Subject: Pick-and-place robot on its own stand

Hello,

We pack light cartons on lines where people still lift them from one belt to another. We want a four-axis SCARA robot on a pedestal, with a vacuum gripper, that we can set beside a belt and bolt down with M20 anchors. We plan 800 a year and aim for a build cost below 15,000 dollars each, without the controller.

The arm must carry 12 kg at 900 mm from its main axis, and also pick as near as 300 mm. Its two arm joints need at least 130° each way. Our belts and stacks are fixed, so the suction cups must work anywhere from 900 to 1,250 mm above the floor. Goods must turn one and a half turns each way.

We need 400°/s at the shoulder, 450°/s at the elbow, 2,500 mm/s up and down and 2,000°/s at the tool.

The first cartons weigh up to 2.5 kg, have tops from 320 x 250 mm and are moved at up to 10 m/s². One leaking cup must not drop a carton. Place them within 1 mm. A power cut must not let the load sink, and a runaway arm must end on its own stops without breaking the structure.

The stand may cover 700 x 700 mm of floor. The whole machine may weigh 300 kg, the limit of our lifting gear.

The hall is dry and dusty, 5 to 40 °C, with no washing down. We supply air at 6 bar and a controller cabinet up to 5 m away. It has 24 V and four 200 V servo amplifiers, two of 5.7 A and two of 2.6 A.

Regards,
Packing line engineering

The designer's answer:

## What the cartons and belts ask

- **Lifted load.** 12 kg plus about 3.7 kg of quill and fittings weighs 154 N.
- **Tilt at the shoulder.** The lift drive can push 640 N at 900 mm: 576 N m. The links' own weight adds about 150, so the bearing sees about 730 N m.
- **Suction.** A 2.5 kg carton swung sideways at 10 m/s² hangs on friction, taken as 0.5: it needs 2.5 x (9.8 + 10 / 0.5) = 75 N.
- **Height.** The cups need 350 mm of travel. A stroke of 450 mm leaves room at both ends.

## Arm and stand

| Choice | Taken | Alternative, and why it loses |
|---|---|---|
| Link lengths | 450 + 450: folded to 145° it reaches in to 2 x 450 x cos 72.5° = 271 mm | 550 + 350 reaches in only to 331 mm; the brief asks 300 |
| Lift and turn | one hollow ball screw spline with two driven nuts | a slide that carries the turning drive lifts 1.4 kg more in motor, encoder and gearbox alone |
| Column | 203 mm square tube, 9.5 wall | a 120 x 6 tube tilts the tool about 0.6 mm under 730 N m; this one 0.08 |
| Arm cables | ducts beside the joints | a hollow reducer needs a hollow motor, or an offset one with one more belt drive per joint |
| Large arm parts | sand castings | a billet for the base is 360 x 280 x 240 mm, or 65 kg, more than the whole robot |

The robot's mounting face is 1,118 mm above the floor. The cups then work from 843 to 1,293 mm. The 300 kg limit allows a heavy stand: 25.4 mm floor plate, welded column, and gussets at foot and top.

## Four axes on two motor sizes

The cabinet's amplifiers come in two pairs, so two motor sizes serve all axes: 1,000 W with 3.2 N m, and 400 W with 1.3 N m. This also serves the price aim.

| Axis | Gearing | Rated / peak | Top speed | Motor speed |
|---|---|---|---|---|
| Shoulder | strain wave, 51 | 99 / 281 N m | 400°/s | 3,400 rpm |
| Elbow | strain wave, 51 | 51 / 127 N m | 510°/s | 4,340 rpm |
| Lift | belt 28:42, lead 50 mm | 220 / 640 N | 2,800 mm/s | 5,040 rpm |
| Tool | planetary 5, belt 20:48 | 14 / 24 N m | 2,500°/s | 5,000 rpm |

- **Shoulder.** The motor can give 3.2 x 51 x 0.7 = 114 N m, above the 99 to which the amplifier is set. The stretched, loaded arm has about 24 kg m² with its rotor, so 281 N m brings it to 400°/s in about 0.6 s. Its bearing allows 849 N m of tilt against 730.
- **Elbow.** The bearing allows 580 N m and sees about 330.
- **Lift.** 1.3 x 1.5 x 2π / 0.05 x 0.9 = 220 N, against 154 N to hold.
- **Tool.** 1.3 x 12 x 0.9 = 14 N m. The belt, not the motor, sets the peak.

The screw nut must turn with the quill if the height is to stay, so the controller couples these two motors. With both axes at top speed, the lift motor reaches 5,670 rpm.

Without power, the load could turn either nut. It puts 154 x 0.05 / 2π / 1.5 = 0.8 N m on the lift motor, whose brake holds 3. The tool motor has a 1.5 N m brake. Shoulder and elbow turn about vertical axes and need none.

## Stopping a runaway

The shoulder's amplifier is held to 400°/s. At that speed the stretched arm brings an estimated 587 J to the shoulder stop; at 440°/s it would bring 710. A rubber spring starts at zero force, so for the same energy its peak is twice its mean. A steel cup that folds keeps its force nearly level.

Each cup is 16 mm outside and 12.7 inside: 74 mm² at 380 to 440 MPa gives 28 to 33 kN, and about 35 as the steel hardens. Two cups at a mean radius of 118 mm fold over 5.4°, or 11.1 mm: 2 x 35 x 11.1 = 780 J. The elbow has one cup each way, 315 J against 210. The stop blocks' feet are let into the castings, so pocket walls take the blow, not screws.

## Holding a carton

Twelve 18 mm cups at -60 kPa hold about 180 N. Six ejectors feed two cups each, so one leak leaves ten cups and about 150 N. Their supply valves stay open without current: valves that close would let the carton go in a power cut. The cups span 282 x 216 mm, inside the smallest carton top.

## Cables and hoses

One harness, 15 mm thick, runs from the rear panel to the motors. At each arm joint it makes a whole turn round the axis, which opens and closes like a clock spring. Smooth guards cover the screw heads that it sweeps over. The farthest encoder gets about 4.84 V after 5 m of cabinet cable.

Six 4 mm vacuum tubes run unbroken up a mast, through a 28 mm hose and down the quill. The hose's lower bracket turns on a ball bearing. The tubes take up the tool's twist over 1,400 + 780 mm.

## Materials and processes at 800 a year

| Pieces | Material | Process, and what it asks |
|---|---|---|
| Base, inner link, outer frame, ducts | aluminium A356, T6 | sand-cast and milled: draft, stock on seats, walls mostly 8 to 14 mm |
| Floor plate, column, gussets, top plate | mild steel S235 | cut and welded; top ground and drilled after welding |
| Cover and duct caps | ABS V0 | injection-moulded: 3 and 2.5 mm walls, draft |
| Screw guards | acetal | injection-moulded |
| Motor housings, shields, adapter | aluminium 6061-T6 | turned from bar |
| Motor shafts | steel C45 | turned, bearing seats ground |
| Pulleys | aluminium 6061-T6 | sawn from toothed bar, turned |
| Stop blocks; stop collars | steel C45 | milled; turned |
| Crush buffers | mild steel S235 | turned from bar of checked strength |
| Motor plates, harness post, rear panel | mild steel S235 | laser-cut from 4.76 mm |
| Lids, hose brackets, belt guides | steel DC01 | laser-cut from thin sheet |
| Mast; its clamps | steel S355; aluminium 6061-T6 | bent tube; milled |
| Gripper hub; plate | aluminium 6061-T6; 5052-H32 | turned and slit; laser-cut |

Reducers, ball screw spline, planetary gearbox, brakes, encoders, belts, bearings and ejectors are bought.

## Building and servicing it

1. Weld, grind and paint the pedestal.
2. Build the four motors, then the outer link on the bench. The quill enters from below and pushes out the nuts' transfer sleeves.
3. Fit the shoulder stop, motor and reducer into the base from above; add the inner link, then the outer link.
4. Fit guards and ducts, draw in the harness, close lids and cover.
5. Bolt the robot to the pedestal, then add gripper, ejectors, mast and hose.

The backup battery opens from outside. Slots in the motor plates tension the belts. A gauge key in paired slots finds the reference position of the shoulder, elbow and tool; for the lift it lies between nut and bumper.

## Check against the brief

| Target | Verdict |
|---|---|
| 12 kg at 900 mm | met at the gripper's hub: 730 of 849 N m at the shoulder, 154 of 220 N at the lift; the suction cups themselves are for about 3 kg |
| Pick at 300 mm | met beside the stand: the tool's axis reaches 271 mm, and low down the gripper's long side must face the column; missed in front for low cartons, which would touch the ejectors' cables, so the ejector plate must move to the column's rear face, where the way of its tubes and cables past the rear panel's plugs is to be worked out |
| Joints ±130° | met: ±145° for each joint alone; folded toward the rear, the outer link or the gripper would meet the mast or the cable coils beside it, so the controller is set to bar such poses |
| Cups at 900 to 1,250 mm | met without the dust bellows: 843 to 1,293 mm; folded, the bellows may take no more than 900 - 843 = 57 mm at the low end, which is to be checked |
| One and a half turns | met: two turns each way; tube life to be tested |
| Speeds | to be tested: all four motors run above the 3,000 rpm where their rated torque and power meet |
| Carton grip, one leak | to be tested on real board: 150 N calculated against 75 |
| Within 1 mm | to be tested |
| No sinking | met for the lift: 3 N m brake against 0.8; the ejectors' supply valves stay open without current, and use air while the machine stands; whether the cups keep their vacuum in a power cut is to be tested |
| Runaway | missed: the tool's turn has no hard stop and needs one after two turns, its room at the spline nut to be worked out; folded toward the rear, a runaway hits the mast or the cable coils first, so these must yield or move out of its sweep; low beside the stand, the gripper hits the stand first, so a gripper mount that yields is to be worked out; the lifted load alone brings 0.5 x 15.7 x 2.8² = 62 J to 10 mm of rubber, a mean of over 6 kN where the arm is reckoned for 640 N, so it needs longer, damped stops; the crush buffers are to be tested, and castings and shoulder bearing worked out for their 2 x 35 = 70 kN |
| 700 x 700 mm of floor | met: 610 x 610 mm |
| 300 kg | met: 234 kg, partly estimated |
| M20 anchors | met: four 22 mm holes |
| 6 bar, 24 V, four amplifiers, 5 m | wired for 5.7 and 2.6 A, and for 0.7 + 0.6 A at 24 V; the encoders also need 0.4 A at 5 V, which the brief does not list and the cabinet must supply; the motors' currents, the encoders' lowest voltage against 4.84 V and the ejectors' air use are to be checked on their data sheets |
| Dusty hall, 5 to 40 °C | missed for dust: protection is only IP20, with an open gap round the quill; it needs a bellows there, which may take some stroke, gaskets under cover and lids, and seals in the open gaps between the ducts and the inner link; the temperatures are to be tested |
| 15,000 dollars | not costed: prices of bought units, castings and labour are to be added up before release; sand castings, two motor sizes and cut sheet serve it |

Trade-offs I accept:

- A stretched swing shorter than about 240° never reaches 400°/s.
- If the shoulder cups' rims turn freely on the lug, they take only about 640 J. The elbow should give way and leave about 400 J for them, but that needs a test. So the shoulder's amplifier is held to the 400°/s of the brief, with nothing to spare: 440°/s would bring 710 J, and this leaves 710 x (400 / 440)² = 587 J. A motor that still pushes with 281 N m over the 5.4° adds 26 J, and 613 J is too near 640 to rely on before the buffers are tested. After any blow the buffers are renewed and the reducer is inspected.
- The hose bends tightly at the mast and brushes the cover. It is a wear part, and the folded and stretched poses are run slowly at commissioning.
- Beside the pedestal the gripper must be raised before it swings or turns. The controller is to be set to enforce this; a runaway there stays open.
- The outer frame's walls about 325 mm ahead of the elbow may feed poorly, so the first castings are X-rayed there.
- The cover is up to 7 mm thick where the quill's trough meets the flanks, and may show sink marks.

## Runaway axes and dropped cartons: still open

The model that follows does not have the tool's stop, the lift's damped stops, a gripper mount that yields, a mast and coils that yield or stand clear, the ejector plate at the rear, or the bellows, gaskets and seals against dust. These stops, the gripper mount, the mast and coils, the sums for 70 kN and for the cost, and the tests of the buffers and of the cups' vacuum in a power cut hold up its release; the ejector plate and the dust seals must be in before delivery.

design.py (build123d, millimetres) builds the pieces and their assembly, and ends with product, the parts list, where each made piece names the folder of its shop programs. Its other words: bodies: what moves as one, the first standing still; joins: how the copies of a body hold; joints: a tree, each at 0 in the pose drawn; stops: copies that meet at the end of a range; couples: gears, screws, belts and cables; order: each copy with the way it comes from, and how far; show: about six seconds of the product at work; stands: false if it is held, hung or bolted down; mounted: what a wall, door or bench holds; carries: the load of its use; yearly: how many are made in a year; spec: the ratings, loads, sizes and flows of such a product; drives: what moves each axis; tools: tool points with their payload; unit: two parts of one bought reducer or screw; harnesses: wires and cables with their ends, holds and runs, cut to length. Part 1 of 4:

FILE: design.py
"""Four-axis SCARA robot, 12 kg at 900 mm, on a welded pedestal, dressed with a vacuum gripper.

Each link has its origin on its own axis, x along the link; its heights count from the robot's mounting face.
"""
from functools import cache
from math import asin, cos, degrees, pi, radians, sin, sqrt, tan
from types import SimpleNamespace as Sizes

from build123d import *


# ---- Pose and travel
J1_POSE, J2_POSE, J3_POSE, J4_POSE = -1, 139, 197, 42  # J3: below the top of the stroke
SWING, STROKE, ROLL = 145, 450, 720
OVERTRAVEL = 4  # from each end of the stroke to its bumper
J3_ENDS = (J3_POSE - STROKE - OVERTRAVEL, J3_POSE + OVERTRAVEL)
INNER, OUTER = 450, 450

# ---- Threads
PITCH = {3: 0.5, 4: 0.7, 5: 0.8, 6: 1, 8: 1.25, 10: 1.5, 12: 1.75, 16: 2, 32: 1.5}
CLEAR = {3: 3.4, 4: 4.5, 5: 5.5, 6: 6.6, 8: 9, 10: 11, 16: 18}
HEAD = {3: (5.5, 2.5), 4: (7, 3), 5: (8.5, 4), 6: (10, 5), 8: (13, 6), 10: (16, 8), 16: (24, 14)}  # across, key
SHEET, THICK_SHEET = 1.9, 4.76  # lids; plates that are tapped or carry load
LEAD_IN = 0.5
EDGE_BREAK, PLATE_BREAK = 0.5, 1  # chamfers on the cut edges that a hand meets, the larger where plasma cuts them
# Mastering: a ground 6 x 6 gauge key slides into two slots at once only at the axis's reference
# J1: base and inner link, at 0. J2: the link's nib and the frame's drum, at +90. J4: the frame's nose and, with the key's tip, a spline track of the quill, at 0
# J3: the same key lies between the spline nut and the lower bumper
GAUGE, J1_GAUGE, J2_GAUGE, J4_GAUGE = Sizes(wide=6, deep=3, long=8), 90, -90, 135

# ---- Pedestal
HEIGHT, PLATE = 1118, 25.4
FLOOR, FLOOR_HOLE_AT, ANCHOR = 610, 279.5, 22
TOP, TOP_THICK = 330, PLATE - 0.5  # ground flat after welding
COLUMN, COLUMN_R, COLUMN_LENGTH = 203.2, 25, HEIGHT - PLATE - TOP_THICK
COLUMN_WALL = 9.525
GUSSET, GUSSET_R = 19.05, 25
GUSSET_OUTLINE = [(0, 25), (25, 0), (155, 0), (155, 62), (28, 305), (0, 305)]
TOP_GUSSET_OUTLINE = [(0, 15), (15, 0), (55, 0), (55, 20), (22, 92), (0, 92)]
LEVELLERS = [(x * FLOOR_HOLE_AT, y * FLOOR_HOLE_AT) for x in (-1, 1) for y in (-1, 1)]
AHEAD = 10  # J1 stands ahead of the column's middle

# ---- Base
FOOT, FOOT_HIGH, FOOT_R = 280, 20, 16
FOOT_BOLTS = [(x, y) for x in (-115, 115) for y in (-115, 115)]
FOOT_DOWELS, DOWEL_HOLE, DOWEL_SLOT = [(70, -125), (70, 125)], 8.03, (11, 8.06)  # a hole locates the foot, a slot clocks it
BASE_HIGH, BASE_REAR = 240, -220
BASE_LOW, BASE_TOP = (127, 94, 120, -160), (93, 80, 97, -168)  # cone radius, half waist, half box, box front
BASE_WALL, BASE_FLOOR, BASE_RING, BASE_BORE = 12, 14, 172, 136
HATCH_X, HATCH, HATCH_DEEP = -55, (280, 130), 5
HATCH_SCREWS = [(x, y) for x in (-160, -55, 50) for y in (-72.5, 72.5)]
WINDOW = (88, 72, 35, 212)  # half widths below and above, heights
PANEL, PANEL_THICK, PANEL_THREAD = (110, 89, 12, 234), THICK_SHEET, 8.4
PANEL_SCREWS = [(s * y, z) for y, z in ((99, 24), (91, 123), (82, 222)) for s in (-1, 1)]
POWER_AT, SIGNAL_AT, EARTH_AT = (-48, 186), (-48, 138), (-66, 82)  # on the rear panel: y, z
SOCKET, SOCKET_FLAT = 32, 14.8  # the flat keeps a socket from turning
AIR_AT, PANEL_TIE = [(30, 138), (62, 108), (30, 108)], (-14, 160)
BOARD_AT, BOARD, BOARD_LIFT = (8, 64), (84, 48, 1.6), 10
BOARD_HOLES = [(x, y) for x in (-37, 37) for y in (-19, 19)]
BATTERY_AT, BATTERY, BATTERY_FLANGE = (32, 182), (42, 48, 18), (66, 56, 3)  # opens from outside
BATTERY_SCREWS = [(-28, 0), (28, 0)]
DECK = 16  # between a motor and its reducer
J1_FACE, J1_ROOM = 204, 170.4  # the J1 reducer is sunk in the base
PRESS = 0.02
BASE_EARTH, BASE_EARTH_DEEP = (-75, 54), 40  # behind the rear window
EARTH_BOSS, EARTH_STOCK, EARTH_THREAD = 16, 2, 9.5  # each earth screw stands on a cast boss that is faced bright
EARTH_WASHER, EARTH_LUG, LOCK_WASHER = (4.3, 9, 0.8), 0.8, (4.3, 8, 0.5)  # from the seat to the screw's head

# ---- Swing stops: a lug on the inner link meets steel crush buffers on a block whose foot is let into the casting
# A buffer folds at 35 kN and is renewed after a blow. In the 5.4 degrees before the link meets a riser they take 780 J at J1 and 315 J at J2;
# the stretched arm with 12 kg at full speed brings 587 J and 210 J, its motor's rotor included
STOP_ANGLE = 180 - (SWING + 0.5)  # between the riser and the link as they touch
BUFFER, STOP_LUG = Sizes(d=16, bore=12.7, length=25, floor=3, pitch=21, thread=8.5), 15
J1_STOP = Sizes(start=97, buffers=2, lug_z=(243, 264), seat=BASE_HIGH - 8, x=116, foot=(46, 104, 8), high=26, back=218, screws=[(112, -10), (112, 10)])
J2_STOP = Sizes(start=85, buffers=1, lug_z=(355, 380), seat=403, x=99, foot=(30, 86, 18), high=40, back=417, screws=[(94, -29), (94, 29)])
STOP_CORNER, STOP_PLAY, STOP_WELL = 6, 0.1, 20  # the foot's corners, its play in the pocket, and the screws' spot faces

# ---- Inner link
SHOULDER_R, SHOULDER_Z = 90, (242, 375)
ELBOW_R, ELBOW_Z = 76, (294, 362)
BELLY, BEAM_R, BLEND, DRAFT = 260, 17, (3, 1.8), 1.5
BEAM = [(20, 79, 371), (80, 64, 370.5), (140, 56, 369), (200, 52, 367), (260, 50, 364), (320, 50, 361), (380, 54, 359), (440, 64, 358)]  # x, half width, top
BELLY_TIP, BELLY_ANGLE = 336, 43  # the belly ends in a vee that clears the elbow cap
LINK_WALL, SKIRT_R, SHOULDER_DECK, ELBOW_DECK = 9, 75, (252, 270), 344
SHOULDER_EYE, ELBOW_EYE, SPOT_FACE = 142, 118, 12
SCREW_GUARD = Sizes(play=1, high=9, wall=2, edge=4, root=1, screws=[(0, -30), (0, 30)], thread=7.5, plug=14)  # it goes in through the eye
GLIDE_TAPE, TAPE_ARC = 0.5, 240  # it lines the drums' cored walls, where the harness sweeps them
BELLY_X, BELLY_WINDOW, BELLY_SEAT = 213, (110, 40), BELLY + 2
BELLY_SCREWS = [(BELLY_X + x, y) for x in (-45, 45) for y in (-27, 27)]
LINK_TIES, LINK_TIE_Z = [(BELLY_X - 30, 0), (BELLY_X + 30, 0)], 342
LINK_EARTH, LINK_EARTH_Z = (BELLY_X, 11), LINK_TIE_Z
BLANK, BLANK_Z = (12, 10), (288, 332)  # screw plugs: thread and length; their heights in the link's two ends
MARK = (4, 14, 10)  # the nib on the link's tip, which is slotted for the gauge key

# ---- Outer frame
DRUM_R, DRUM_LOW, FRAME_LOW, RIM, LIP = 77, 365, 398, 437, 5
TRAY_PLAN = [(-20, 64, 20), (140, 87, 500), (541, 56.5, 46)]  # x, half width, corner radius
NOSE = [(36, 372), (42.5, 385), (44, 400)]  # the boss round the quill: radius, height
FRAME_FLOOR, FRAME_WALL, UPSTAND, GEAR_ROOM = 406, 12, 14, 144
BAY_X = 126  # the deck runs on to here and carries the stop block
RELIEF_PLAN, RELIEF_Z = [(0, 68, 8), (BAY_X, 73, 8)], RIM + 3  # beside the deck the rim is cored out, to about the wall that feeds it
COVER_PLAY, NOSE_PLAY = 1, 3  # between the milled upstand and the cover's rim, and more at the nose for its shrinkage
RAIL_Y, RAIL, RAIL_X, RAIL_Z = 52.5, 10, (238, 313), (446, 474)  # the raised wall: starts and heights of its two steps
POST_SCREWS = [(-54, -12), (-54, 12)]
FRAME_EARTHS, FRAME_EARTH_Z = [(x, -35) for x in (150, 168, 186, 204)], FRAME_FLOOR + 7  # one for the frame, and one for each of its motors

# ---- Cover
COVER_PLAN = [(-89, 76, 66), (140, 90, 2000), (543, 58, 46)]
COVER_WALL, CREASE_R, COVER_TOP, ROOF_LEAN, ROOF_R = 3, 14, 660, 17, 12
CROWN_PLAN, CROWN_Z = [(-84, 70, 60), (230, 87, 400), (547, 62.5, 51)], 575  # the crown stands back from a ledge, which runs out on the flanks
LEDGE, LEDGE_FALL, LEDGE_R = 622, 3, 6  # its height over the elbow, its slope toward the nose, and its blend
BROW, SLOPE_R, NAPE, NAPE_R = 300, 330, -10, 150  # the roof falls in arcs to nose and tail
TROUGH_Z, TROUGH, QUILL_EYE = 545, 90, 57  # at the bottom of the stroke the hose bracket turns in the trough
GUARD_Z = 501  # the eye runs on down round the screw nut, and keeps fingers from the belts
COVER_ROOT, BOSS_ROOT, ROOF_BOSS = COVER_WALL / 2, COVER_WALL / 4, 7  # the radii between walls and at a screw boss, and that boss
SERVICE_X, SERVICE = 215, (160, 72)
LID_X, LID = 45, (100, 72)
UNIONS = [(195, 0), (233, 0), (270, 0)]
BUTTON = (162, 0)
COVER_SCREW_Z = RIM + 8
COVER_PAD = (14, 0.8, 50)  # inside each screw hole, to bear on the upstand: width, thickness at the rim, run-out
FLANK_HOLE, COVER_WASHER = 7.5, (4.3, 12, 1)  # the tail screw locates the cover; its flanks float under washers

# ---- Cable ducts: a plate beside the link, a riser past it and a cap over both
DUCT_PLATE, RISER, RISER_R, RISER_DRAFT = 7, (64, 68), 22, 1.2
RISER_PLAN = [(-RISER[0] / 2, 13, 12), (2, RISER[1] / 2, 20), (RISER[0] / 2, RISER[1] / 2, RISER_R)]  # a vee toward the joint clears the link
RISER_BORE, DUCT_EYE = 36, 76
GROMMET = Sizes(hole=32, land=5, well=40, lip=3.5)  # under each riser a well makes room for the second lip
RISER_SCREWS = [(x, side * y) for x, y in ((-22.5, 9), (17, 19)) for side in (-1, 1)]
SHOULDER_DUCT = Sizes(r=88, reach=170, z=379, riser=379 - BASE_HIGH, cap=52, edge=19, posts=[(x, side * y) for x, y in ((-50, 50), (55, 57), (135, 31)) for side in (-1, 1)], tie=112)
ELBOW_DUCT = Sizes(r=ELBOW_R, reach=166, z=291, riser=FRAME_LOW - 291, cap=57, edge=16, posts=[(x, side * y) for x, y in ((50, 49), (130, 29)) for side in (-1, 1)], tie=108)
CAP_WALL, WELL, WELL_DEEP = 2.5, 11, 9

# ---- Servomotors: z = 0 on the flange, the shaft toward +z
LARGE = Sizes(flange=90, corner=108, thick=12, pilot=82, nose=5, circle=96, screw=5, body=78, length=108, stator=66, rotor=37, ties=72, neck=18)
SMALL = Sizes(flange=60, corner=80, thick=8, pilot=50, nose=3, circle=70, screw=4, body=59, length=74, stator=48, rotor=27, ties=53.5, neck=0)
FRONT_BEARING, REAR_BEARING, SEAL = (17, 40, 12), (10, 26, 8), (17, 30, 7)
SEAT_FIT, WAVE = 0.01, (21, 25.6, 0.4, 1.3, 1.9)  # m5 seats; the preload washer's bore, outside, thickness, fitted and free height
BEARING_Z, STATOR_Z, SHIELD, SPIGOT = -18, -23, 8, 3
CORE, SHAFT, SHAFT_Z, TAIL, TAIL_FLAT = 20, 14, (5, 30), 8, 3.5
KEY, KEY_Z, KEY_SEAT, KEY_TOP = (5, 22), 16.2, 4, 9.3  # DIN 6885 on 14: 3 deep in the shaft, 2.3 in the hub
END_WASHER = (5.3, 20, 3)  # it spans a keyed hub's bore, and draws the hub onto the shaft's shoulder
BORE_CLIP, SHAFT_CLIP = (42.5, -3.9, 1.75), (16.2, 2.3, 1)  # DIN 472 and DIN 471 lock the front bearing: groove, width, thickness
REGISTER, STUB = (22, 1.5), (6, 3, 12)  # brake and encoder are centred by a spigot; the code disc's seat, and its ends behind the encoder's face
ENCODER, ENCODER_CIRCLE, BRAKE = (46, 20), 36, 26
OUTLET = (13, 17)  # notch for the power socket: width, depth

# ---- Strain-wave units of the hat type: z = 0 on the flexspline's flange, the output toward +z
# Their bearings allow 849 and 580 N m of tilt; J3's peak at full reach puts 730 and 330 on them
GEAR_RATIO = 50  # the flexspline stands and the circular spline turns, which gives one more
SIZE_40 = Sizes(outside=170, pilot=140, circle=158, screw=6, flange=30, spline=20, teeth=102, length=51, output=135, out_circle=122, rings=(142, 105))
SIZE_32 = Sizes(outside=142, pilot=114, circle=132, screw=5, flange=24, spline=17, teeth=82, length=42, output=110, out_circle=100, rings=(117, 85))
HOUSING_SCREWS, OUTPUT_SCREWS, HAT, HAT_SPIGOT = 12, 16, 4, 2
J2_FACE = ELBOW_Z[1] - SPIGOT + SIZE_32.length
CORD, PILOT_CORD = 2, 1.5  # O-rings, squeezed by a fifth
PILOT_GROOVE = (LARGE.pilot + 4, 0.8 * PILOT_CORD)

# ---- Quill, nuts and belts
QUILL, QUILL_BORE, QUILL_Z, QUILL_LENGTH, LEAD = 25, 18, 112, 715, 50
COLLAR, COLLAR_Z, BUMPER, BUMPER_BORE = (50, 16), (145, 786), (48, 10), QUILL + 0.5  # bumpers of 90 Shore A
COLLAR_SCREW_X, COLLAR_SEAT, COLLAR_WELL, SLIT = 19, 5.5, 12, 1.6
QUILL_CLIP = (23.9, 3.4, 2)  # a heavy DIN 471 ring backs each collar
QUILL_CLIP_Z = (COLLAR_Z[0] - QUILL_CLIP[2], COLLAR_Z[1] + COLLAR[1])
NUT = Sizes(ring=66, flange=87, thick=7, circle=75, inner=50, inner_circle=39)
NUT_SEAT, NUT_PLATE, NUT_PLATE_REAR = FRAME_FLOOR - 2, 12, -56
NUT_PLATE_SCREWS = [(x, y * RAIL_Y) for x in (-46, 0) for y in (-1, 1)] + [(RAIL_Y, 0)]
NUT_PLATE_DOWELS = [(-23, -RAIL_Y), (-23, RAIL_Y)]
BELT_PITCH, BELT_WIDE, BELT_BACK, PULLEY = 5, 20, 1.5, 24  # AT5
GROOVE, FLANK, TIP_DROP = (2.5, 1.1), 25, 0.61  # floor and depth of the AT5 zero-gap groove: the tooth, 2.5 x 1.2, bears on the floor and both flanks
LIFT = Sizes(teeth=(28, 42), belt=375, x=OUTER - 99.4, z=448, rail=RAIL_Z[1])
TURN = Sizes(teeth=(20, 48), belt=525, x=OUTER - 176.1, z=420, rail=RAIL_Z[0])
GUIDE = (48, 1.52)  # the discs that keep a belt on its motor's pulley
HUB_END = SHAFT_Z[0] + GUIDE[1] + PULLEY
MOTOR_PLATE = (64, 120, THICK_SHEET)
PLATE_SLOTS = [(x, y * RAIL_Y) for x in (-20, 20) for y in (-1, 1)]
GEARBOX, GEARBOX_RATIO, COUPLING_SCREW_Z = 62, 5, -42
POST = Sizes(x=(-63, -45, -23), wide=40, high=110, tongue=20, r=5)  # harness post

# ---- Mast, hose brackets and swivel
MAST, MAST_WALL, MAST_X, MAST_Z = 22.225, 2.5, -234, 268
MAST_RISE, MAST_R, MAST_LEAN, MAST_REACH, MAST_TURN = 392, 70, 38, 446, 10
MAST_PAD, CLAMP_Z, CLAMP, CLAMP_SCREW_Y, CLAMP_CAP = 197.5, (285, 355), (46, 19), 16, 15
CABLE_BAR, COIL_TURNS = 80, (32, 46, 60, 74)  # its reach from the mast, and where the cables are tied
BRACKET = Sizes(wide=54, high=84, web=31.5, r=2, eye=39, circle=48)
HOLDER_MOUTH, HOLDER_SCREWS = 2, (0, 90)  # the chamfer on which the tubes run in; the angles of the set screws
MAST_HOLDER = Sizes(tube=22.4, socket=18, high=24, hub=42, flange=7, screw_z=9)
QUILL_HOLDER = Sizes(tube=QUILL, socket=22, high=27, hub=44, shoulder=33, screw_z=18)
SWIVEL_BEARING, SWIVEL_Z, SWIVEL_LIP = (30, 42, 7), 4.1, 1.4  # 6806, and its height on the quill head
SWIVEL_CLIP = (29, 33.6, 1.5)
SWIVEL_POSE = 45
GLAND, GLAND_PLAY, STUD, FITTING = 32, 0.4, 10, 38  # M32 x 1.5, its play in the bracket and its length; a gland's height
CONDUIT = Sizes(d=28, bore=23, socket=30)  # a soft protective hose, and how deep a gland takes it
VACUUM_LINE = 4  # the tubes from the ejectors to the gripper

# ---- Gripper
HUB = Sizes(d=60, flats=46, high=54, socket=30, pilot=26, circle=46, window=18, window_z=13, screw_x=20, screw_z=40, seat=8, well=11)
GRIP_PLATE = (296, 226, 6.35)
STEMS = [(x, y) for x in (-132, 0, 132) for y in (-99, -33, 33, 99)]
GRIP_WINDOWS = [(x, y) for x in (-72, 72) for y in (-66, 0, 66)]

# ---- Ejectors and distribution box
BANK, BANK_X, BANK_Z = (216, 220, THICK_SHEET), -34, 730
BANK_SCREWS = [(x, y) for x in (-94, 26) for y in (-101, 101)]
EJECTORS, EJECTOR, EJECTOR_Y = [33 * (k - 2.5) for k in range(6)], (20, 104, 62), 22
EJECTOR_EARS, EAR = (-59, 59), 3.8
MANIFOLD, MANIFOLD_Y, MANIFOLD_SCREWS = (208, 24, 30.8), -82, (-97, 97)
BOX, BOX_AT, BOX_SCREWS = (44, 136, 24), (-22, 455), (-61, 61)
BOX_PORTS = [18 * (k - 2.5) for k in range(6)]
COLUMN_TIES = [(68, z) for z in (602, 697, 792)]
FRONT_TIE, PLATE_TIES = (45, 935), [(-25, 152), (110, 152)]


# ---- Features that many pieces share
def polar(r, angle):
    return r * cos(radians(angle)), r * sin(radians(angle))


def bolt_circle(d, count, start=0, x=0):
    return [(x + u, v) for u, v in (polar(d / 2, start + 360 * k / count) for k in range(count))]


def shifted(places, x, y=0):
    return [(u + x, v + y) for u, v in places]


def corners(size, inset):
    return [(x * (size[0] / 2 - inset), y * (size[1] / 2 - inset)) for x in (-1, 1) for y in (-1, 1)]


def rod(d, z0, z1, places=((0, 0),), on=Plane.XY, mode=Mode.ADD):
    """Cylinders from z0 to z1 over a plane, in the part that is being built."""
    with Locations(*[on.location * Pos(x, y, (z0 + z1) / 2) for x, y in places]):
        Cylinder(d / 2, abs(z1 - z0), mode=mode)


def bore(d, z0, z1, places=((0, 0),), on=Plane.XY):
    rod(d, z0, z1, places, on, Mode.SUBTRACT)


def tapped(d, z0, z1, places=((0, 0),), on=Plane.XY):
    """Blind threads from z0 to z1; the core hole goes three pitches further."""
    bore(d, z0, z1, places, on)
    bore(d - PITCH[d], z1, z1 + 3 * PITCH[d] * (1 if z1 > z0 else -1), places, on)


def prism(sketch, z0, z1, taper=0, on=Plane.XY, mode=Mode.ADD):
    """A sketch extruded from z0 to z1; a taper narrows it on the way."""
    return extrude(sketch.moved(on.offset(z0).location), amount=z1 - z0, dir=on.z_dir, taper=taper, mode=mode)


def slab(w, h, r=0, places=((0, 0),)):
    with BuildSketch() as sketch:
        with Locations(*places):
            RectangleRounded(w, h, r) if r else Rectangle(w, h)
    return sketch.sketch


def disc(d, places=((0, 0),)):
    with BuildSketch() as sketch:
        with Locations(*places):
            Circle(d / 2)
    return sketch.sketch


def hexagon(flats):
    with BuildSketch() as sketch:
        RegularPolygon(flats / 2, 6, major_radius=False)
    return sketch.sketch


def outline(points, r=0):
    turn = sum(a[0] * b[1] - a[1] * b[0] for a, b in zip(points, [*points[1:], points[0]]))
    with BuildSketch() as sketch:
        Polygon(*(points if turn > 0 else points[::-1]), align=None)
        if r:
            fillet(sketch.vertices(), r)
    return sketch.sketch


def turned(profile, mode=Mode.ADD):
    """A profile of (radius, z) revolved about z."""
    revolve(outline(profile).moved(Plane.XZ.location), Axis.Z, mode=mode)


def plan(rows, inset=0):
    """A symmetric outline through rows of x, half width and corner radius."""
    with BuildSketch() as sketch:
        Polygon(*[(x, -y) for x, y, r in rows], *[(x, y) for x, y, r in rows[::-1]], align=None)
        for x, y, r in rows:
            fillet([v for v in sketch.vertices() if abs(v.X - x) + abs(abs(v.Y) - y) < 0.01], r)
        if inset:
            offset(amount=-inset)
    return sketch.sketch


def bullet(r, length, corner=0):
    """A half circle about the origin with straight sides that run to x = length."""
    with BuildSketch() as sketch:
        Circle(r)
        with Locations((length / 2, 0)):
            Rectangle(abs(length), 2 * r)
        if corner:
            fillet([v for v in sketch.vertices() if abs(v.X - length) < 0.01], corner)
    return sketch.sketch


def trapezium(low, high, z0, z1, r):
    return outline([(-low, z0), (low, z0), (high, z1), (-high, z1)], r)


def lead_in(d, z, inward, place=(0, 0)):
    """A chamfer at the mouth of a bore that runs from z in the direction inward, 1 or -1."""
    with Locations((*place, z + inward * LEAD_IN / 2)):
        Cone(*(d / 2 + LEAD_IN, d / 2)[::inward], LEAD_IN, mode=Mode.SUBTRACT)


def break_edge(sketch, z, inward):
    """A chamfer round a milled face, whose wall runs from z in the direction inward, 1 or -1."""
    deep, clear = z + 1.5 * inward * EDGE_BREAK, z - inward * EDGE_BREAK
    with BuildSketch() as grown:
        add(sketch)
        offset(amount=EDGE_BREAK / 2)
    with BuildPart() as corner:
        prism(grown.sketch, deep, clear)
        prism(grown.sketch, deep, clear, taper=45, mode=Mode.SUBTRACT)
    add(corner.part, mode=Mode.SUBTRACT)


def gauge_slot(r, angle, x=0):
    """A slot for the mastering key, open to a rim of radius r."""
    with BuildSketch() as sketch:
        with Locations(*bolt_circle(2 * r, 1, angle, x)):
            SlotOverall(2 * GAUGE.long, GAUGE.wide, rotation=angle)
    return sketch.sketch


def level(part, z):
    """The edges of a part that lie at one height."""
    return [e for e in part.edges() if all(abs((e @ t).Z - z) < 0.01 for t in (0, 0.4, 1))]


def rim(part, z, d):
    """The round edge of diameter d at one height."""
    return [e for e in level(part, z) if e.geom_type == GeomType.CIRCLE and abs(2 * e.radius - d) < 0.01]


# ---- Pedestal
def deburred(blank, size, heights):
    """A plate with its outline chamfered on the faces at these heights."""
    with BuildPart() as part:
        add(blank)
        chamfer([e for face in part.faces().filter_by(Plane.XY) for z in heights for e in level(face.outer_wire(), z)], size)
    return part.part


ANCHORS = bolt_circle(2 * FLOOR_HOLE_AT, 4)


def floor_blank():
    with BuildPart() as part:
        prism(slab(FLOOR, FLOOR, 20), 0, PLATE)
        bore(16, 0, PLATE, LEVELLERS)
        bore(ANCHOR, 0, PLATE, ANCHORS)  # for M20 anchors
        for place in ANCHORS:
            lead_in(ANCHOR, PLATE, -1, place)
        bore(40, 0, PLATE)  # vents the column
    return part.part


def make_floor_plate():
    return deburred(floor_blank(), PLATE_BREAK, [PLATE])


FRONT_FACE = Plane((0, COLUMN / 2, 0), x_dir=(-1, 0, 0), z_dir=(0, 1, 0))
RIGHT_FACE = Plane.YZ.offset(COLUMN / 2)
COLUMN_THREADS = [(FRONT_FACE, 6, shifted(BANK_SCREWS, -BANK_X, BANK_Z)),
                  (RIGHT_FACE, 4, COLUMN_TIES + [(BOX_AT[0], BOX_AT[1] + z) for z in BOX_SCREWS]),
                  (FRONT_FACE, 4, [FRONT_TIE])]


def make_column():
    with BuildPart() as part:
        with BuildSketch(Plane.XY.offset(PLATE)):
            RectangleRounded(COLUMN, COLUMN, COLUMN_R)
            offset(amount=-COLUMN_WALL, mode=Mode.SUBTRACT)
        extrude(amount=COLUMN_LENGTH)
        for face, d, places in COLUMN_THREADS:
            bore(d, 0, -COLUMN_WALL, places, face)
    return part.part


def gusset(points):
    with BuildPart() as part:
        prism(outline(points), 0, GUSSET)
        fillet(part.edges().filter_by(Axis.Z).sort_by_distance((*points[-2], 0))[0], GUSSET_R)
    return part.part


def make_gusset():
    return deburred(gusset(GUSSET_OUTLINE), EDGE_BREAK, [0, GUSSET])


def make_top_gusset():
    return gusset(TOP_GUSSET_OUTLINE)


def top_blank():
    with BuildPart() as part:
        prism(slab(TOP, TOP, 16, [(-AHEAD, 0)]), 0, TOP_THICK)
        bore(16, 0, TOP_THICK, FOOT_BOLTS)
        bore(8 - PRESS, 0, TOP_THICK, FOOT_DOWELS)
        tapped(4, TOP_THICK, TOP_THICK - 10, PLATE_TIES)
    return part.part


def make_top_plate():
    with BuildPart() as part:
        add(deburred(top_blank(), PLATE_BREAK, [0, TOP_THICK]))
        chamfer(rim(part, 0, 16) + rim(part, 0, 8 - PRESS), EDGE_BREAK)
    return part.part


# ---- Base
REAR = Plane.YZ.offset(BASE_REAR)  # its normal points into the base
BASE_RISER_SCREWS, BASE_STOP_SCREWS = ([(-x, y) for x, y in places] for places in (shifted(RISER_SCREWS, SHOULDER_DUCT.reach), J1_STOP.screws))


def base_section(z, inset=0):
    """Cone, waist and connector box at one height."""
    r, waist, box, front = (a + (b - a) * z / BASE_HIGH - inset for a, b in zip(BASE_LOW, BASE_TOP))
    rear, meet = BASE_REAR + inset, -sqrt(r * r - waist * waist)
    with BuildSketch(Plane.XY.offset(z)) as sketch:
        with BuildLine():
            Polyline((meet, waist), (front, waist), (front, box), (rear, box), (rear, -box), (front, -box), (front, -waist), (meet, -waist))
            ThreePointArc((meet, -waist), (r, 0), (meet, waist))
        make_face()
        fillet(sketch.vertices().filter_by_position(Axis.X, rear - 1, front + 1), 8)
        fillet(sketch.vertices().filter_by_position(Axis.X, meet - 1, meet + 1), 25 + inset)
    return sketch.sketch


def footprint():
    with BuildSketch() as sketch:
        RectangleRounded(FOOT, FOOT, FOOT_R)
        add(base_section(0))
    return sketch.sketch


@cache
def base_skin(stock=0):
    with BuildPart() as part:
        loft([base_section(-stock), base_section(BASE_HIGH + stock)], ruled=True)
        prism(slab(FOOT + stock / 10, FOOT + stock / 10, FOOT_R), -stock, FOOT_HIGH, taper=2)
        fillet([e for e in level(part, FOOT_HIGH) if max(abs(e.center().X), abs(e.center().Y)) < BASE_LOW[0]], 6)
    return part.part


@cache
def base_room():
    """The cored room with its three openings"""
    with BuildPart() as part:
        loft([base_section(BASE_FLOOR, BASE_WALL), base_section(BASE_HIGH - BASE_WALL, BASE_WALL)], ruled=True)
        fillet(level(part, BASE_FLOOR) + level(part, BASE_HIGH - BASE_WALL), 4)
        bore(J1_ROOM + 20, BASE_RING, BASE_HIGH)  # leaves the ring under the reducer
        prism(slab(82, 126, 10, [(-101, 0)]), J1_STOP.back, BASE_HIGH, mode=Mode.SUBTRACT)  # and the bosses for stop block and earth screw
        bore(EARTH_BOSS, BASE_EARTH_DEEP - EARTH_STOCK, 2 * BASE_EARTH_DEEP, [BASE_EARTH], REAR)
        rod(BASE_BORE, BASE_RING - 1, BASE_HIGH + 5)
        prism(slab(*HATCH, 20, [(HATCH_X, 0)]), -5, BASE_FLOOR + 1)
        prism(trapezium(*WINDOW, 12), -5, BASE_WALL + 1, on=REAR)
    return part.part


def dowel_slot():
    with BuildSketch() as sketch:
        with Locations(FOOT_DOWELS[1]):
            SlotOverall(*DOWEL_SLOT, rotation=90)
    return sketch.sketch


def make_base():
    seat, under, duct = J1_FACE - DECK, BASE_HIGH - BASE_WALL, [(-SHOULDER_DUCT.reach, 0)]
    with BuildPart() as part:
        add(base_skin())
        break_edge(footprint(), 0, 1)
        break_edge(base_section(BASE_HIGH), BASE_HIGH, -1)
        add(base_room(), mode=Mode.SUBTRACT)
        bore(J1_ROOM, seat, BASE_HIGH)
        lead_in(J1_ROOM, BASE_HIGH, -1)
        bore(SIZE_40.screw, BASE_RING, seat, gear_screws(SIZE_40))
        prism(stop_pocket(J1_STOP).rotate(Axis.Z, 180), J1_STOP.seat, BASE_HIGH, mode=Mode.SUBTRACT)
        bore(CLEAR[10], J1_STOP.back, BASE_HIGH, BASE_STOP_SCREWS)
        prism(gauge_slot(SHOULDER_R, J1_GAUGE), BASE_HIGH - GAUGE.deep, BASE_HIGH, mode=Mode.SUBTRACT)
        bore(GROMMET.hole, under, BASE_HIGH, duct)
        bore(GROMMET.well, under + GROMMET.land, BASE_HIGH, duct)
        bore(CLEAR[5], under, BASE_HIGH, BASE_RISER_SCREWS)
        bore(EARTH_BOSS + 1, BASE_EARTH_DEEP - EARTH_STOCK, BASE_EARTH_DEEP, [BASE_EARTH], REAR)
        tapped(4, BASE_EARTH_DEEP, BASE_EARTH_DEEP + EARTH_THREAD, [BASE_EARTH], REAR)
        bore(CLEAR[16], 0, FOOT_HIGH, FOOT_BOLTS)
        bore(DOWEL_HOLE, 0, FOOT_HIGH, FOOT_DOWELS[:1])
        prism(dowel_slot(), 0, FOOT_HIGH, mode=Mode.SUBTRACT)
        for place in FOOT_DOWELS:
            lead_in(DOWEL_HOLE, 0, 1, place)
        prism(slab(HATCH[0] + 30, HATCH[1] + 30, 30, [(HATCH_X, 0)]), 0, HATCH_DEEP, mode=Mode.SUBTRACT)
        bore(4, HATCH_DEEP, BASE_FLOOR, HATCH_SCREWS)
        tapped(4, 0, PANEL_THREAD, PANEL_SCREWS, REAR)
    return part.part


# ---- Inner link
def beam_section(x, half, top, inset):
    """Roof and belly fall away from the middle by the draft."""
    half, low, top = half - inset, BELLY + inset, top - inset
    fall = half * tan(radians(DRAFT))
    with BuildSketch(Plane.YZ.offset(x)) as sketch:
        Polygon((0, low), (half, low + fall), (half, top - fall), (0, top), (-half, top - fall), (-half, low + fall), align=None)
        fillet([v for v in sketch.vertices() if abs(v.X) > 1], BEAM_R - inset)
    return sketch.sketch


def belly_notch(inset):
    """The room that the elbow cap sweeps under the link."""
    tip, wide, z = BELLY_TIP - inset / sin(radians(BELLY_ANGLE)), 100, ELBOW_Z[0] + 2 + inset
    back, rise = tip - wide / tan(radians(BELLY_ANGLE)), wide * tan(radians(DRAFT))
    with BuildPart() as part:
        prism(outline([(tip, 0), (back, -wide), (INNER, -wide), (INNER, wide), (back, wide)]), BELLY - 10, z + 10)
        prism(outline([(-wide, 0), (wide, 0), (wide, z + rise), (0, z), (-wide, z + rise)]), 0, INNER, on=Plane.YZ, mode=Mode.INTERSECT)
    return part.part


def beam(inset=0):
    with BuildPart() as part:
        loft([beam_section(*row, inset) for row in BEAM])
        add(belly_notch(inset), mode=Mode.SUBTRACT)
    return part.part


def lug(x0, x1, z0, z1, half):
    """A block across the parting, with its draft to both sides."""
    for side in (-half, half):
        prism(outline([(x0, z0), (x1, z0), (x1, z1), (x0, z1)], 1.5), 0, side, taper=DRAFT, on=Plane.XZ)


@cache
def link_skin():
    with BuildPart() as part:
        rod(2 * SHOULDER_R, *SHOULDER_Z)
        rod(2 * ELBOW_R, *ELBOW_Z, [(INNER, 0)])
        add(beam())
        seams = part.edges(Select.NEW)
        fillet([e for e in seams if e.center().X < INNER / 2], BLEND[0])
        fillet([e for e in seams if e.center().X > INNER / 2], BLEND[1])
        lug(SHOULDER_R - 8, stop_end(J1_STOP) + 2, *J1_STOP.lug_z, STOP_LUG)
        lug(INNER - stop_end(J2_STOP) - 2, INNER - J2_STOP.start, *J2_STOP.lug_z, STOP_LUG)
        lug(INNER + ELBOW_R - 4, INNER + ELBOW_R + MARK[0], ELBOW_Z[1] - 1 - MARK[2], ELBOW_Z[1] - 1, MARK[1] / 2)
    return part.part


@cache
def link_room():
    """The cable way from eye to eye"""
    with BuildPart() as drums:
        rod(2 * (SHOULDER_R - LINK_WALL), SHOULDER_DECK[1], SHOULDER_Z[1] - LINK_WALL)
        rod(2 * (ELBOW_R - LINK_WALL), ELBOW_Z[0] + LINK_WALL, ELBOW_DECK, [(INNER, 0)])
        fillet(drums.edges().filter_by(GeomType.CIRCLE), 4)
    with BuildPart() as part:
        add(beam(LINK_WALL))
        bore(2 * SHOULDER_R - 4, BELLY, SHOULDER_DECK[1])  # leaves skirt and deck
        bore(2 * (ELBOW_R - LINK_WALL), ELBOW_DECK, ELBOW_Z[1], [(INNER, 0)])
        add(drums.part)
        bore(20, LINK_TIE_Z, SHOULDER_Z[1], LINK_TIES)
        bore(EARTH_BOSS, LINK_EARTH_Z - EARTH_STOCK, SHOULDER_Z[1], [LINK_EARTH])
        rod(SHOULDER_EYE - 6, SHOULDER_DECK[1], SHOULDER_Z[1] + 6)
        rod(ELBOW_EYE - 6, ELBOW_Z[0] - 6, ELBOW_DECK, [(INNER, 0)])
        prism(slab(*BELLY_WINDOW, 19.5, [(BELLY_X, 0)]), BELLY - 6, BELLY + 2 * LINK_WALL)
    return part.part


LINK_ENDS = [Plane((-SHOULDER_R, 0, BLANK_Z[0]), z_dir=(-1, 0, 0)), Plane((INNER + ELBOW_R, 0, BLANK_Z[1]), z_dir=(1, 0, 0))]
LINK_DECKS = [Plane.XY.offset(SHOULDER_DECK[1]), Plane((INNER, 0, ELBOW_DECK + 2), x_dir=(1, 0, 0), z_dir=(0, 0, -1))]


def make_inner_link():
    elbow = [(INNER, 0)]
    with BuildPart() as part:
        add(link_skin())
        add(link_room(), mode=Mode.SUBTRACT)
        bore(2 * SKIRT_R, SHOULDER_Z[0], SHOULDER_DECK[0])
        for drum, (low, high) in ((disc(2 * SHOULDER_R), SHOULDER_Z), (disc(2 * ELBOW_R, elbow), ELBOW_Z)):
            break_edge(drum, low, 1)
            break_edge(drum, high, -1)
        # seats on the two reducers' outputs
        bore(SIZE_40.output, SHOULDER_DECK[0], J1_FACE + SIZE_40.length)
        bore(SHOULDER_EYE, SHOULDER_DECK[1], SHOULDER_Z[1])
        bore(SPOT_FACE, SHOULDER_DECK[1] - 2, SHOULDER_DECK[1], output_screws(SIZE_40))
        bore(CLEAR[SIZE_40.screw], *SHOULDER_DECK, output_screws(SIZE_40))
        bore(SIZE_32.output, ELBOW_Z[1] - SPIGOT, ELBOW_Z[1], elbow)
        bore(ELBOW_EYE, ELBOW_Z[0], ELBOW_DECK + 2, elbow)
        bore(CLEAR[SIZE_32.screw], ELBOW_DECK, ELBOW_Z[1], output_screws(SIZE_32, INNER))
        for z, d in ((SHOULDER_DECK[0], SIZE_40.output), (SHOULDER_Z[1], SHOULDER_EYE), (ELBOW_Z[1], SIZE_32.output), (ELBOW_Z[0], ELBOW_EYE)):
            chamfer(rim(part, z, d), LEAD_IN)
        # a plug in each deck, for grease and for the key to the wave generator's screw
        bore(BLANK[0], *SHOULDER_DECK)
        bore(BLANK[0], ELBOW_DECK, ELBOW_Z[1], elbow)
        for plane in LINK_ENDS:
            bore(BLANK[0], 0, -LINK_WALL - 1, on=plane)
        prism(slab(BELLY_WINDOW[0] + 28, BELLY_WINDOW[1] + 28, 12, [(BELLY_X, 0)]), BELLY - 1, BELLY_SEAT, mode=Mode.SUBTRACT)
        bore(4, BELLY_SEAT, BELLY_SEAT + 12, BELLY_SCREWS)
        tapped(4, LINK_TIE_Z, LINK_TIE_Z + 9, LINK_TIES)
        bore(EARTH_BOSS + 1, LINK_EARTH_Z - EARTH_STOCK, LINK_EARTH_Z, [LINK_EARTH])
        tapped(4, LINK_EARTH_Z, LINK_EARTH_Z + EARTH_THREAD, [LINK_EARTH])
        for plane in LINK_DECKS:
            tapped(4, 0, -SCREW_GUARD.thread, SCREW_GUARD.screws, plane)
        prism(gauge_slot(SHOULDER_R, J1_GAUGE), SHOULDER_Z[0], SHOULDER_Z[0] + GAUGE.deep, mode=Mode.SUBTRACT)
        prism(gauge_slot(ELBOW_R, 0, INNER), ELBOW_Z[1] - GAUGE.deep, ELBOW_Z[1], mode=Mode.SUBTRACT)
    return part.part


GUARD_HOLES = [(CLEAR[4], WELL, SCREW_GUARD.screws), (SCREW_GUARD.plug, SCREW_GUARD.plug + 4, [(0, 0)])]  # hole, well, places


def guard_body(eye, inset):
    floor = SCREW_GUARD.wall - inset
    with BuildPart() as wells:
        for _, well, places in GUARD_HOLES:
            prism(disc(well + 2 * inset, places), SCREW_GUARD.high, floor, taper=2)
        fillet(level(wells, floor), SCREW_GUARD.root + inset)
    with BuildPart() as part:
        prism(disc(eye - SCREW_GUARD.play - 2 * inset), 0, SCREW_GUARD.high - inset, taper=2)
        fillet(level(part, SCREW_GUARD.high - inset), SCREW_GUARD.edge - inset)
        add(wells.part, mode=Mode.SUBTRACT)
        mouths = [e for wire in part.faces().sort_by(Axis.Z)[-1].inner_wires() for e in wire.edges()]
        fillet(mouths, SCREW_GUARD.root + SCREW_GUARD.wall - inset)
    return part.part


def screw_guard(eye):
    """A smooth dish over the heads of a reducer's output screws, on which the harness glides"""
    with BuildPart() as part:
        add(guard_body(eye, 0))
        add(guard_body(eye, SCREW_GUARD.wall), mode=Mode.SUBTRACT)
        for hole, _, places in GUARD_HOLES:
            bore(hole, 0, SCREW_GUARD.wall, places)
    return part.part


def make_j1_screw_guard():
    return screw_guard(SHOULDER_EYE)


def make_j2_screw_guard():
    return screw_guard(ELBOW_EYE)


def wall_tape(drum, z0, z1):
    """Open toward +x, where the beam leaves the drum"""
    r = drum - LINK_WALL
    with BuildPart() as part:
        with BuildSketch(Plane.XZ.rotated((0, 0, 180 - TAPE_ARC / 2))):
            with Locations((r - GLIDE_TAPE / 2, (z0 + z1) / 2)):
                Rectangle(GLIDE_TAPE, z1 - z0 - 8)
        revolve(axis=Axis.Z, revolution_arc=TAPE_ARC)
    return part.part


# ---- Swing stops: x toward the riser, z = 0 on the block's seat
def stop_end(stop):
    return stop.start + stop.buffers * BUFFER.pitch


def stop_flank(stop, along, side=1):
    """A plane on the block's flank, parallel to the lug as they meet, at a distance along the link."""
    return Plane(Rot(0, 0, side * STOP_ANGLE) * Pos(along, -side * (STOP_LUG + BUFFER.length), stop.high - BUFFER.d / 2) * Rot(-90 * side, 0, 0))


def buffer_seats(stop):
    return [stop_flank(stop, stop.start + (k + 0.5) * BUFFER.pitch, side) for side in (-1, 1) for k in range(stop.buffers)]


def stop_outline(stop):
    (x0, y0, _), (x1, y1, _) = (stop_flank(stop, along).origin for along in (stop.start - 4, stop_end(stop)))
    return plan([(x0, y0, 2), (x1, y1, 1), (stop.x + stop.foot[0] / 2 - STOP_PLAY, y1 - 3, 1)])


def stop_pocket(stop, play=0):
    """Its walls take the blow; the screws only hold the foot down."""
    return slab(stop.foot[0] - 2 * play, stop.foot[1] - 2 * play, STOP_CORNER, [(stop.x, 0)])


def stop_block(stop):
    with BuildPart() as part:
        prism(stop_pocket(stop, STOP_PLAY), 0, stop.foot[2])
        prism(stop_outline(stop), stop.foot[2], stop.high)
        bore(10, 0, stop.high, stop.screws)
        for plane in buffer_seats(stop):
            tapped(4, 0, -BUFFER.thread, on=plane)
    return part.part


def make_j1_stop_block():
    return stop_block(J1_STOP)


def make_j2_stop_block():
    return stop_block(J2_STOP)


def make_buffer():
    with BuildPart() as part:
        rod(BUFFER.d, 0, BUFFER.length)
        bore(CLEAR[4], 0, BUFFER.floor)
        bore(BUFFER.bore, BUFFER.floor, BUFFER.length)
    return part.part


# ---- Outer frame
def cover_screws():
    """Planes on the cover's outside, one for each screw: the tail, and two on each flank."""
    (tail, *_), (x0, y0, _), (x1, y1, _) = COVER_PLAN
    slope, lean = (y0 - y1) / (x1 - x0), tan(radians(DRAFT))
    spots = [((tail, 0), (-1, 0))] + [((x, s * (y0 - slope * (x - x0))), (slope, s)) for x in (290, 440) for s in (-1, 1)]
    planes = []
    for (x, y), way in spots:
        out = Vector(*way).normalized()
        planes.append(Plane(Vector(x, y, COVER_SCREW_Z) - out * lean * (COVER_SCREW_Z - RIM), z_dir=out + Vector(0, 0, lean)))
    return planes


def raised_wall(stock):
    """The block round the pulleys, whose two steps carry the motor plates"""
    grown = (RAIL_Z[1] - FRAME_FLOOR) * tan(radians(DRAFT))
    step = [(0, RAIL_Z[0] + stock), (RAIL_X[1] - stock, RAIL_Z[0] + stock), (RAIL_X[1] - stock / 2, RAIL_Z[1] + 10), (0, RAIL_Z[1] + 10)]
    with BuildPart() as part:
        prism(bullet(RAIL_Y + RAIL / 2 + grown, RAIL_X[0] - OUTER + 1, 4).moved(Pos(OUTER, 0)), FRAME_FLOOR, RAIL_Z[1] + stock, taper=DRAFT)
        prism(outline(step), -100, 100, on=Plane.XZ, mode=Mode.SUBTRACT)
    return part.part


def tray_bay(x0, x1, wall=FRAME_WALL):
    """A stretch of the tray's inside."""
    with BuildSketch() as sketch:
        add(plan(TRAY_PLAN, wall))
        add(outline([(x0, -100), (x1, -100), (x1, 100), (x0, 100)]), mode=Mode.INTERSECT)
        fillet([v for v in sketch.vertices() if min(abs(v.X - x0), abs(v.X - x1)) < 0.01], 8)
    return sketch.sketch


def upstand(stock=0):
    *rows, (x, y, r) = COVER_PLAN
    return plan([*rows, (x - NOSE_PLAY, y, r)], COVER_WALL + COVER_PLAY - stock)


def earth_bar():
    """The rib on the tray's floor that carries the earth screws"""
    (x0, y), *_, (x1, _) = FRAME_EARTHS
    return slab(x1 - x0 + EARTH_BOSS, EARTH_BOSS, 6, [((x0 + x1) / 2, y)])


POST_THREADS = [(ELBOW_DUCT.reach - x, y) for x, y in POST_SCREWS]


@cache
def frame_casting(stock=0):
    """The tray with drum, nose and raised wall; stock lies on the faces that are machined."""
    deck, top = J2_FACE + DECK + 2, RIM + UPSTAND
    with BuildPart() as bay:
        prism(tray_bay(BAY_X, RAIL_X[0]), top, FRAME_FLOOR, taper=2)
        fillet(level(bay, FRAME_FLOOR), 4)
    with BuildPart() as relief:
        prism(plan(RELIEF_PLAN), top, RELIEF_Z, taper=2)
        fillet(level(relief, RELIEF_Z), 4)
    with BuildPart() as belt_way:
        prism(bullet(RAIL_Y - RAIL / 2, RAIL_X[0] - OUTER - 20).moved(Pos(OUTER, 0)), RAIL_Z[1] + 4, FRAME_FLOOR, taper=DRAFT)
        fillet(level(belt_way, FRAME_FLOOR), 3)
    with BuildPart() as nose:
        (r, z), *rest = NOSE
        turned([(0, z - stock), (r - stock / 2, z - stock), *rest, (0, rest[-1][1])])
    with BuildPart() as part:
        prism(plan(TRAY_PLAN), RIM - LIP, FRAME_LOW, taper=9)
        fillet(level(part, FRAME_LOW), 8)
        prism(disc(2 * DRUM_R + 2), RIM - LIP, DRUM_LOW - stock, taper=RISER_DRAFT)
        prism(plan(COVER_PLAN), RIM, RIM - LIP, taper=3)
        prism(upstand(stock), RIM, top, taper=DRAFT if stock else 0)
        prism(tray_bay(RAIL_X[0] - 20, RAIL_X[1] + 4, FRAME_WALL - 2), top, RAIL_Z[0] - 5, taper=2, mode=Mode.SUBTRACT)
        prism(tray_bay(0, 2 * DRUM_R), top, deck, taper=2, mode=Mode.SUBTRACT)
        prism(disc(2 * DRUM_R - 16), top, deck, taper=2, mode=Mode.SUBTRACT)
        add(raised_wall(stock))
        add([bay.part, relief.part, belt_way.part], mode=Mode.SUBTRACT)
        prism(earth_bar(), FRAME_FLOOR, FRAME_EARTH_Z + stock, taper=5)
        with Locations((OUTER, 0)):
            add(nose.part)
    return part.part

def make_outer_frame():
    quill, deck, duct = [(OUTER, 0)], J2_FACE + DECK, ELBOW_DUCT.reach
    with BuildPart() as part:
        add(frame_casting())
        # seats of the J2 reducer and motor
        bore(GEAR_ROOM, DRUM_LOW, J2_FACE)
        rod(SIZE_32.pilot - 0.04, J2_FACE - HAT_SPIGOT, J2_FACE)
        bore(LARGE.pilot, J2_FACE - HAT_SPIGOT, deck)
        bore(PILOT_GROOVE[0], deck - PILOT_GROOVE[1], deck)
        bore(LARGE.corner + 4, deck, deck + 2)
        tapped(SIZE_32.screw, J2_FACE, J2_FACE + 12.5, gear_screws(SIZE_32))
        tapped(LARGE.screw, deck, deck - 10, bolt_circle(LARGE.circle, 4, 45))
        # seat of the stop block
        prism(stop_pocket(J2_STOP), FRAME_LOW, J2_STOP.seat, mode=Mode.SUBTRACT)
        bore(STOP_WELL, J2_STOP.back, deck + 2, J2_STOP.screws)
        bore(CLEAR[10], J2_STOP.seat, J2_STOP.back, J2_STOP.screws)
        # slots for the gauge key
        prism(gauge_slot(DRUM_R, J2_GAUGE), DRUM_LOW, DRUM_LOW + GAUGE.deep, mode=Mode.SUBTRACT)
        prism(gauge_slot(NOSE[0][0], J4_GAUGE, OUTER), NOSE[0][1], NOSE[0][1] + GAUGE.deep, mode=Mode.SUBTRACT)
        # seats of the spline nut, the nut plate and the motor plates
        bore(NUT.ring, NOSE[0][1], FRAME_FLOOR, quill)
        bore(NUT.flange + 2, NUT_SEAT, FRAME_FLOOR + 3, quill)
        chamfer(rim(part, deck - PILOT_GROOVE[1], LARGE.pilot), 0.3)
        tapped(5, NUT_SEAT, NUT_SEAT - 11, bolt_circle(NUT.circle, 6, x=OUTER))
        tapped(5, RAIL_Z[1], RAIL_Z[1] - 11, shifted(NUT_PLATE_SCREWS, OUTER))
        bore(4 - PRESS, RAIL_Z[1], RAIL_Z[1] - 10, shifted(NUT_PLATE_DOWELS, OUTER))
        for drive in (LIFT, TURN):
            tapped(5, drive.rail, drive.rail - 13, shifted(PLATE_SLOTS, drive.x))
        # cable entry
        bore(GROMMET.hole, FRAME_LOW, FRAME_FLOOR, [(duct, 0)])
        bore(GROMMET.well, FRAME_LOW, FRAME_FLOOR - GROMMET.land, [(duct, 0)])
        bore(CLEAR[5], FRAME_LOW, FRAME_FLOOR, shifted(RISER_SCREWS, duct))
        bore(4, FRAME_LOW, FRAME_FLOOR, POST_THREADS)
        tapped(4, FRAME_EARTH_Z, FRAME_EARTH_Z - EARTH_THREAD, FRAME_EARTHS)
        for plane in cover_screws():
            tapped(4, 0, -COVER_WALL - 11, on=plane)
    return part.part


# ---- Cover
def ledge_step(inset):
    """The room over the ledge, round the crown."""
    floor = Plane(Pos(0, 0, LEDGE - inset) * Rot(0, LEDGE_FALL, 0))
    with BuildPart() as part:
        prism(slab(4 * OUTER, OUTER), 0, COVER_TOP - CROWN_Z, on=floor)
        prism(plan(CROWN_PLAN, inset), CROWN_Z, COVER_TOP + 10, taper=ROOF_LEAN, mode=Mode.SUBTRACT)
        fillet(part.faces().filter_by(floor).sort_by(Axis.Z)[0].inner_wires()[0].edges(), LEDGE_R + inset)
    return part.part


def hood(inset):
    """Upright flanks, a crease, a ledge round the tail, a leaning roof that falls to the nose, and a trough round the quill."""
    top, r, step = COVER_TOP - inset, SLOPE_R - inset, ledge_step(inset)
    with BuildPart() as trough:
        prism(bullet(TROUGH / 2 + inset, 150).moved(Pos(OUTER, 0)), TROUGH_Z - inset, COVER_TOP + 5, taper=-3)
        fillet([e for e in level(trough, TROUGH_Z - inset) if e.center().X < OUTER + 100], 2 + inset)
    with BuildPart() as part:
        prism(plan(COVER_PLAN, inset), RIM, COVER_TOP + 5, taper=DRAFT)
        add(step, mode=Mode.SUBTRACT)
        fillet([e for e in part.edges(Select.NEW) if e.center().Z < COVER_TOP], CREASE_R - inset)
        with BuildSketch(Plane.XZ):
            with BuildLine():
                arc = CenterArc((BROW, top - r), r, 30, 60)
                nape = CenterArc((NAPE, COVER_TOP - NAPE_R), NAPE_R - inset, 90, 40)
                Line(arc @ 1, nape @ 0)
                Polyline(nape @ 1, ((nape @ 1).X, RIM), ((arc @ 0).X, RIM), arc @ 0)
            make_face()
        extrude(amount=100, both=True, mode=Mode.INTERSECT)
        roof = [f for f in part.faces() if f.normal_at().Z > 0.6]
        fillet([e for f in roof for e in f.edges() if sum(e in g.edges() for g in roof) == 1], ROOF_R - inset)
        add(trough.part, mode=Mode.SUBTRACT)
        if inset:
            fillet(part.edges(Select.NEW), COVER_ROOT)
    return part.part


ROOF_SCREWS = shifted(corners(SERVICE, 7), SERVICE_X) + shifted(corners(LID, 7), LID_X)


@cache
def cover_outside():
    with BuildPart() as part:
        add(hood(0))
        for x, (w, h) in ((SERVICE_X, SERVICE), (LID_X, LID)):
            prism(slab(w - 28, h - 16, 6, [(x, 0)]), COVER_TOP, COVER_TOP - COVER_WALL, taper=3, mode=Mode.SUBTRACT)
        prism(disc(QUILL_EYE, [(OUTER, 0)]), TROUGH_Z, GUARD_Z, taper=1, mode=Mode.SUBTRACT)
    return part.part


@cache
def cover_inside():
    wide, thick, high = COVER_PAD
    with BuildPart() as pads:
        prism(slab(wide, wide, places=[(plane.origin.X, plane.origin.Y) for plane in cover_screws()]), RIM, RIM + high)
        prism(plan(COVER_PLAN, COVER_WALL + thick), RIM, RIM + high, taper=0.5, mode=Mode.SUBTRACT)
    with BuildPart() as part:
        add(hood(COVER_WALL))
        add(pads.part, mode=Mode.SUBTRACT)
        prism(disc(QUILL_EYE + 2 * COVER_WALL, [(OUTER, 0)]), TROUGH_Z, GUARD_Z, taper=DRAFT, mode=Mode.SUBTRACT)
        fillet([e for e in level(part, TROUGH_Z - COVER_WALL) if e.is_closed], COVER_ROOT)
        prism(disc(ROOF_BOSS, ROOF_SCREWS), COVER_TOP - COVER_WALL, COVER_TOP - 10, taper=1, mode=Mode.SUBTRACT)  # bosses
        fillet(rim(part, COVER_TOP - COVER_WALL, ROOF_BOSS), BOSS_ROOT)
        prism(disc(2.4, ROOF_SCREWS), COVER_TOP - 10, COVER_TOP, taper=0.6)
    return part.part


def make_cover():
    with BuildPart() as part:
        add(cover_outside())
        add(cover_inside(), mode=Mode.SUBTRACT)
        for k, plane in enumerate(cover_screws()):
            bore(FLANK_HOLE if k else CLEAR[4], 1, -COVER_WALL - 1, on=plane)
    return part.part


# ---- Cable ducts and their caps
def teardrop(duct, inset=0):
    """A circle about the joint that runs out to the riser's far corners."""
    big, small = duct.r - inset, RISER_R - inset
    corner = Vector(duct.reach + RISER[0] / 2 - RISER_R, RISER[1] / 2 - RISER_R)
    angle = 90 + degrees(asin(corner.Y / corner.length) - asin((big - small) / corner.length))
    (x0, y0), (x1, y1, _), end = polar(big, angle), corner + Vector(*polar(small, angle)), corner.X + small
    with BuildSketch() as sketch:
        with BuildLine():
            ThreePointArc((x0, y0), (-big, 0), (x0, -y0))
            Line((x0, -y0), (x1, -y1))
            RadiusArc((x1, -y1), (end, -corner.Y), -small)
            Line((end, -corner.Y), (end, corner.Y))
            RadiusArc((end, corner.Y), (x1, y1), -small)
            Line((x1, y1), (x0, y0))
        make_face()
    return sketch.sketch


def post_top(duct):
    return DUCT_PLATE + duct.cap - WELL_DEEP - CAP_WALL


def duct_casting(duct, stock=0):
    with BuildPart() as part:
        prism(teardrop(duct), DUCT_PLATE, 0, taper=2)
        prism(plan(RISER_PLAN, 0.5).moved(Pos(duct.reach, 0)), 0, -duct.riser - stock, taper=RISER_DRAFT)
        prism(disc(12, duct.posts), DUCT_PLATE, post_top(duct) + stock, taper=1.5)
        fillet([e for e in level(part, DUCT_PLATE) if e.is_closed], 2)
        prism(disc(DUCT_EYE - 4), 0, DUCT_PLATE, taper=8, mode=Mode.SUBTRACT)
    return part.part


def cable_duct(duct):
    with BuildPart() as part:
        add(duct_casting(duct))
        bore(RISER_BORE, -duct.riser, DUCT_PLATE, [(duct.reach, 0)])
        chamfer(rim(part, DUCT_PLATE, RISER_BORE), 3)
        bore(DUCT_EYE, 0, DUCT_PLATE)
        chamfer(rim(part, DUCT_PLATE, DUCT_EYE), LEAD_IN)
        tapped(5, -duct.riser, 14 - duct.riser, shifted(RISER_SCREWS, duct.reach))
        tapped(4, post_top(duct), post_top(duct) - 10, duct.posts)
        bore(4, 0, DUCT_PLATE, [(duct.tie, 0)])
    return part.part


MAST_THREADS = [(y, z - SHOULDER_DUCT.z) for z in CLAMP_Z for y in (-CLAMP_SCREW_Y, CLAMP_SCREW_Y)]


def make_shoulder_duct():
    with BuildPart() as part:
        add(cable_duct(SHOULDER_DUCT))
        pads = slab(RISER[1], CLAMP[1] + 3, places=[(0, z - SHOULDER_DUCT.z) for z in CLAMP_Z])
        prism(pads, MAST_PAD, MAST_PAD + 5, on=Plane.YZ, mode=Mode.SUBTRACT)
        tapped(5, MAST_PAD, MAST_PAD - 10, MAST_THREADS, Plane.YZ)
    return part.part


def make_elbow_duct():
    return cable_duct(ELBOW_DUCT)


def cap_body(duct, inset):
    top = DUCT_PLATE + duct.cap
    with BuildPart() as part:
        prism(teardrop(duct, inset), DUCT_PLATE, top - inset, taper=2)
        fillet(level(part, top - inset), duct.edge - inset)
        prism(disc(WELL + 2 * inset, duct.posts), top, top - WELL_DEEP - inset, taper=2, mode=Mode.SUBTRACT)
    return part.part


def duct_cap(duct):
    with BuildPart() as part:
        add(cap_body(duct, 0))
        add(cap_body(duct, CAP_WALL), mode=Mode.SUBTRACT)
        bore(CLEAR[4], post_top(duct), post_top(duct) + CAP_WALL, duct.posts)
    return part.part


def make_shoulder_cap():
    return duct_cap(SHOULDER_DUCT)


def make_elbow_cap():
    return duct_cap(ELBOW_DUCT)


# ---- Panels, lids and brackets
PANEL_THREADS = {3: shifted(BOARD_HOLES, *BOARD_AT) + shifted(BATTERY_SCREWS, *BATTERY_AT), 4: [EARTH_AT, PANEL_TIE]}


def socket_section(play=0):
    with BuildSketch() as sketch:
        Circle(SOCKET / 2 + play)
        split(bisect_by=Plane.YZ.offset(SOCKET_FLAT + play), keep=Keep.BOTTOM)
    return sketch.sketch


def make_rear_panel():
    with BuildPart() as part:
        prism(trapezium(*PANEL, 8), 0, PANEL_THICK)
        bore(CLEAR[4], 0, PANEL_THICK, PANEL_SCREWS)
        for place in (POWER_AT, SIGNAL_AT):
            prism(socket_section(0.2).moved(Pos(*place)), 0, PANEL_THICK, mode=Mode.SUBTRACT)
        bore(10.4, 0, PANEL_THICK, AIR_AT)
        prism(slab(BATTERY[0] + 0.8, BATTERY[1] + 0.8, 4, [BATTERY_AT]), 0, PANEL_THICK, mode=Mode.SUBTRACT)
        for d, places in PANEL_THREADS.items():
            bore(d, 0, PANEL_THICK, places)
    return part.part
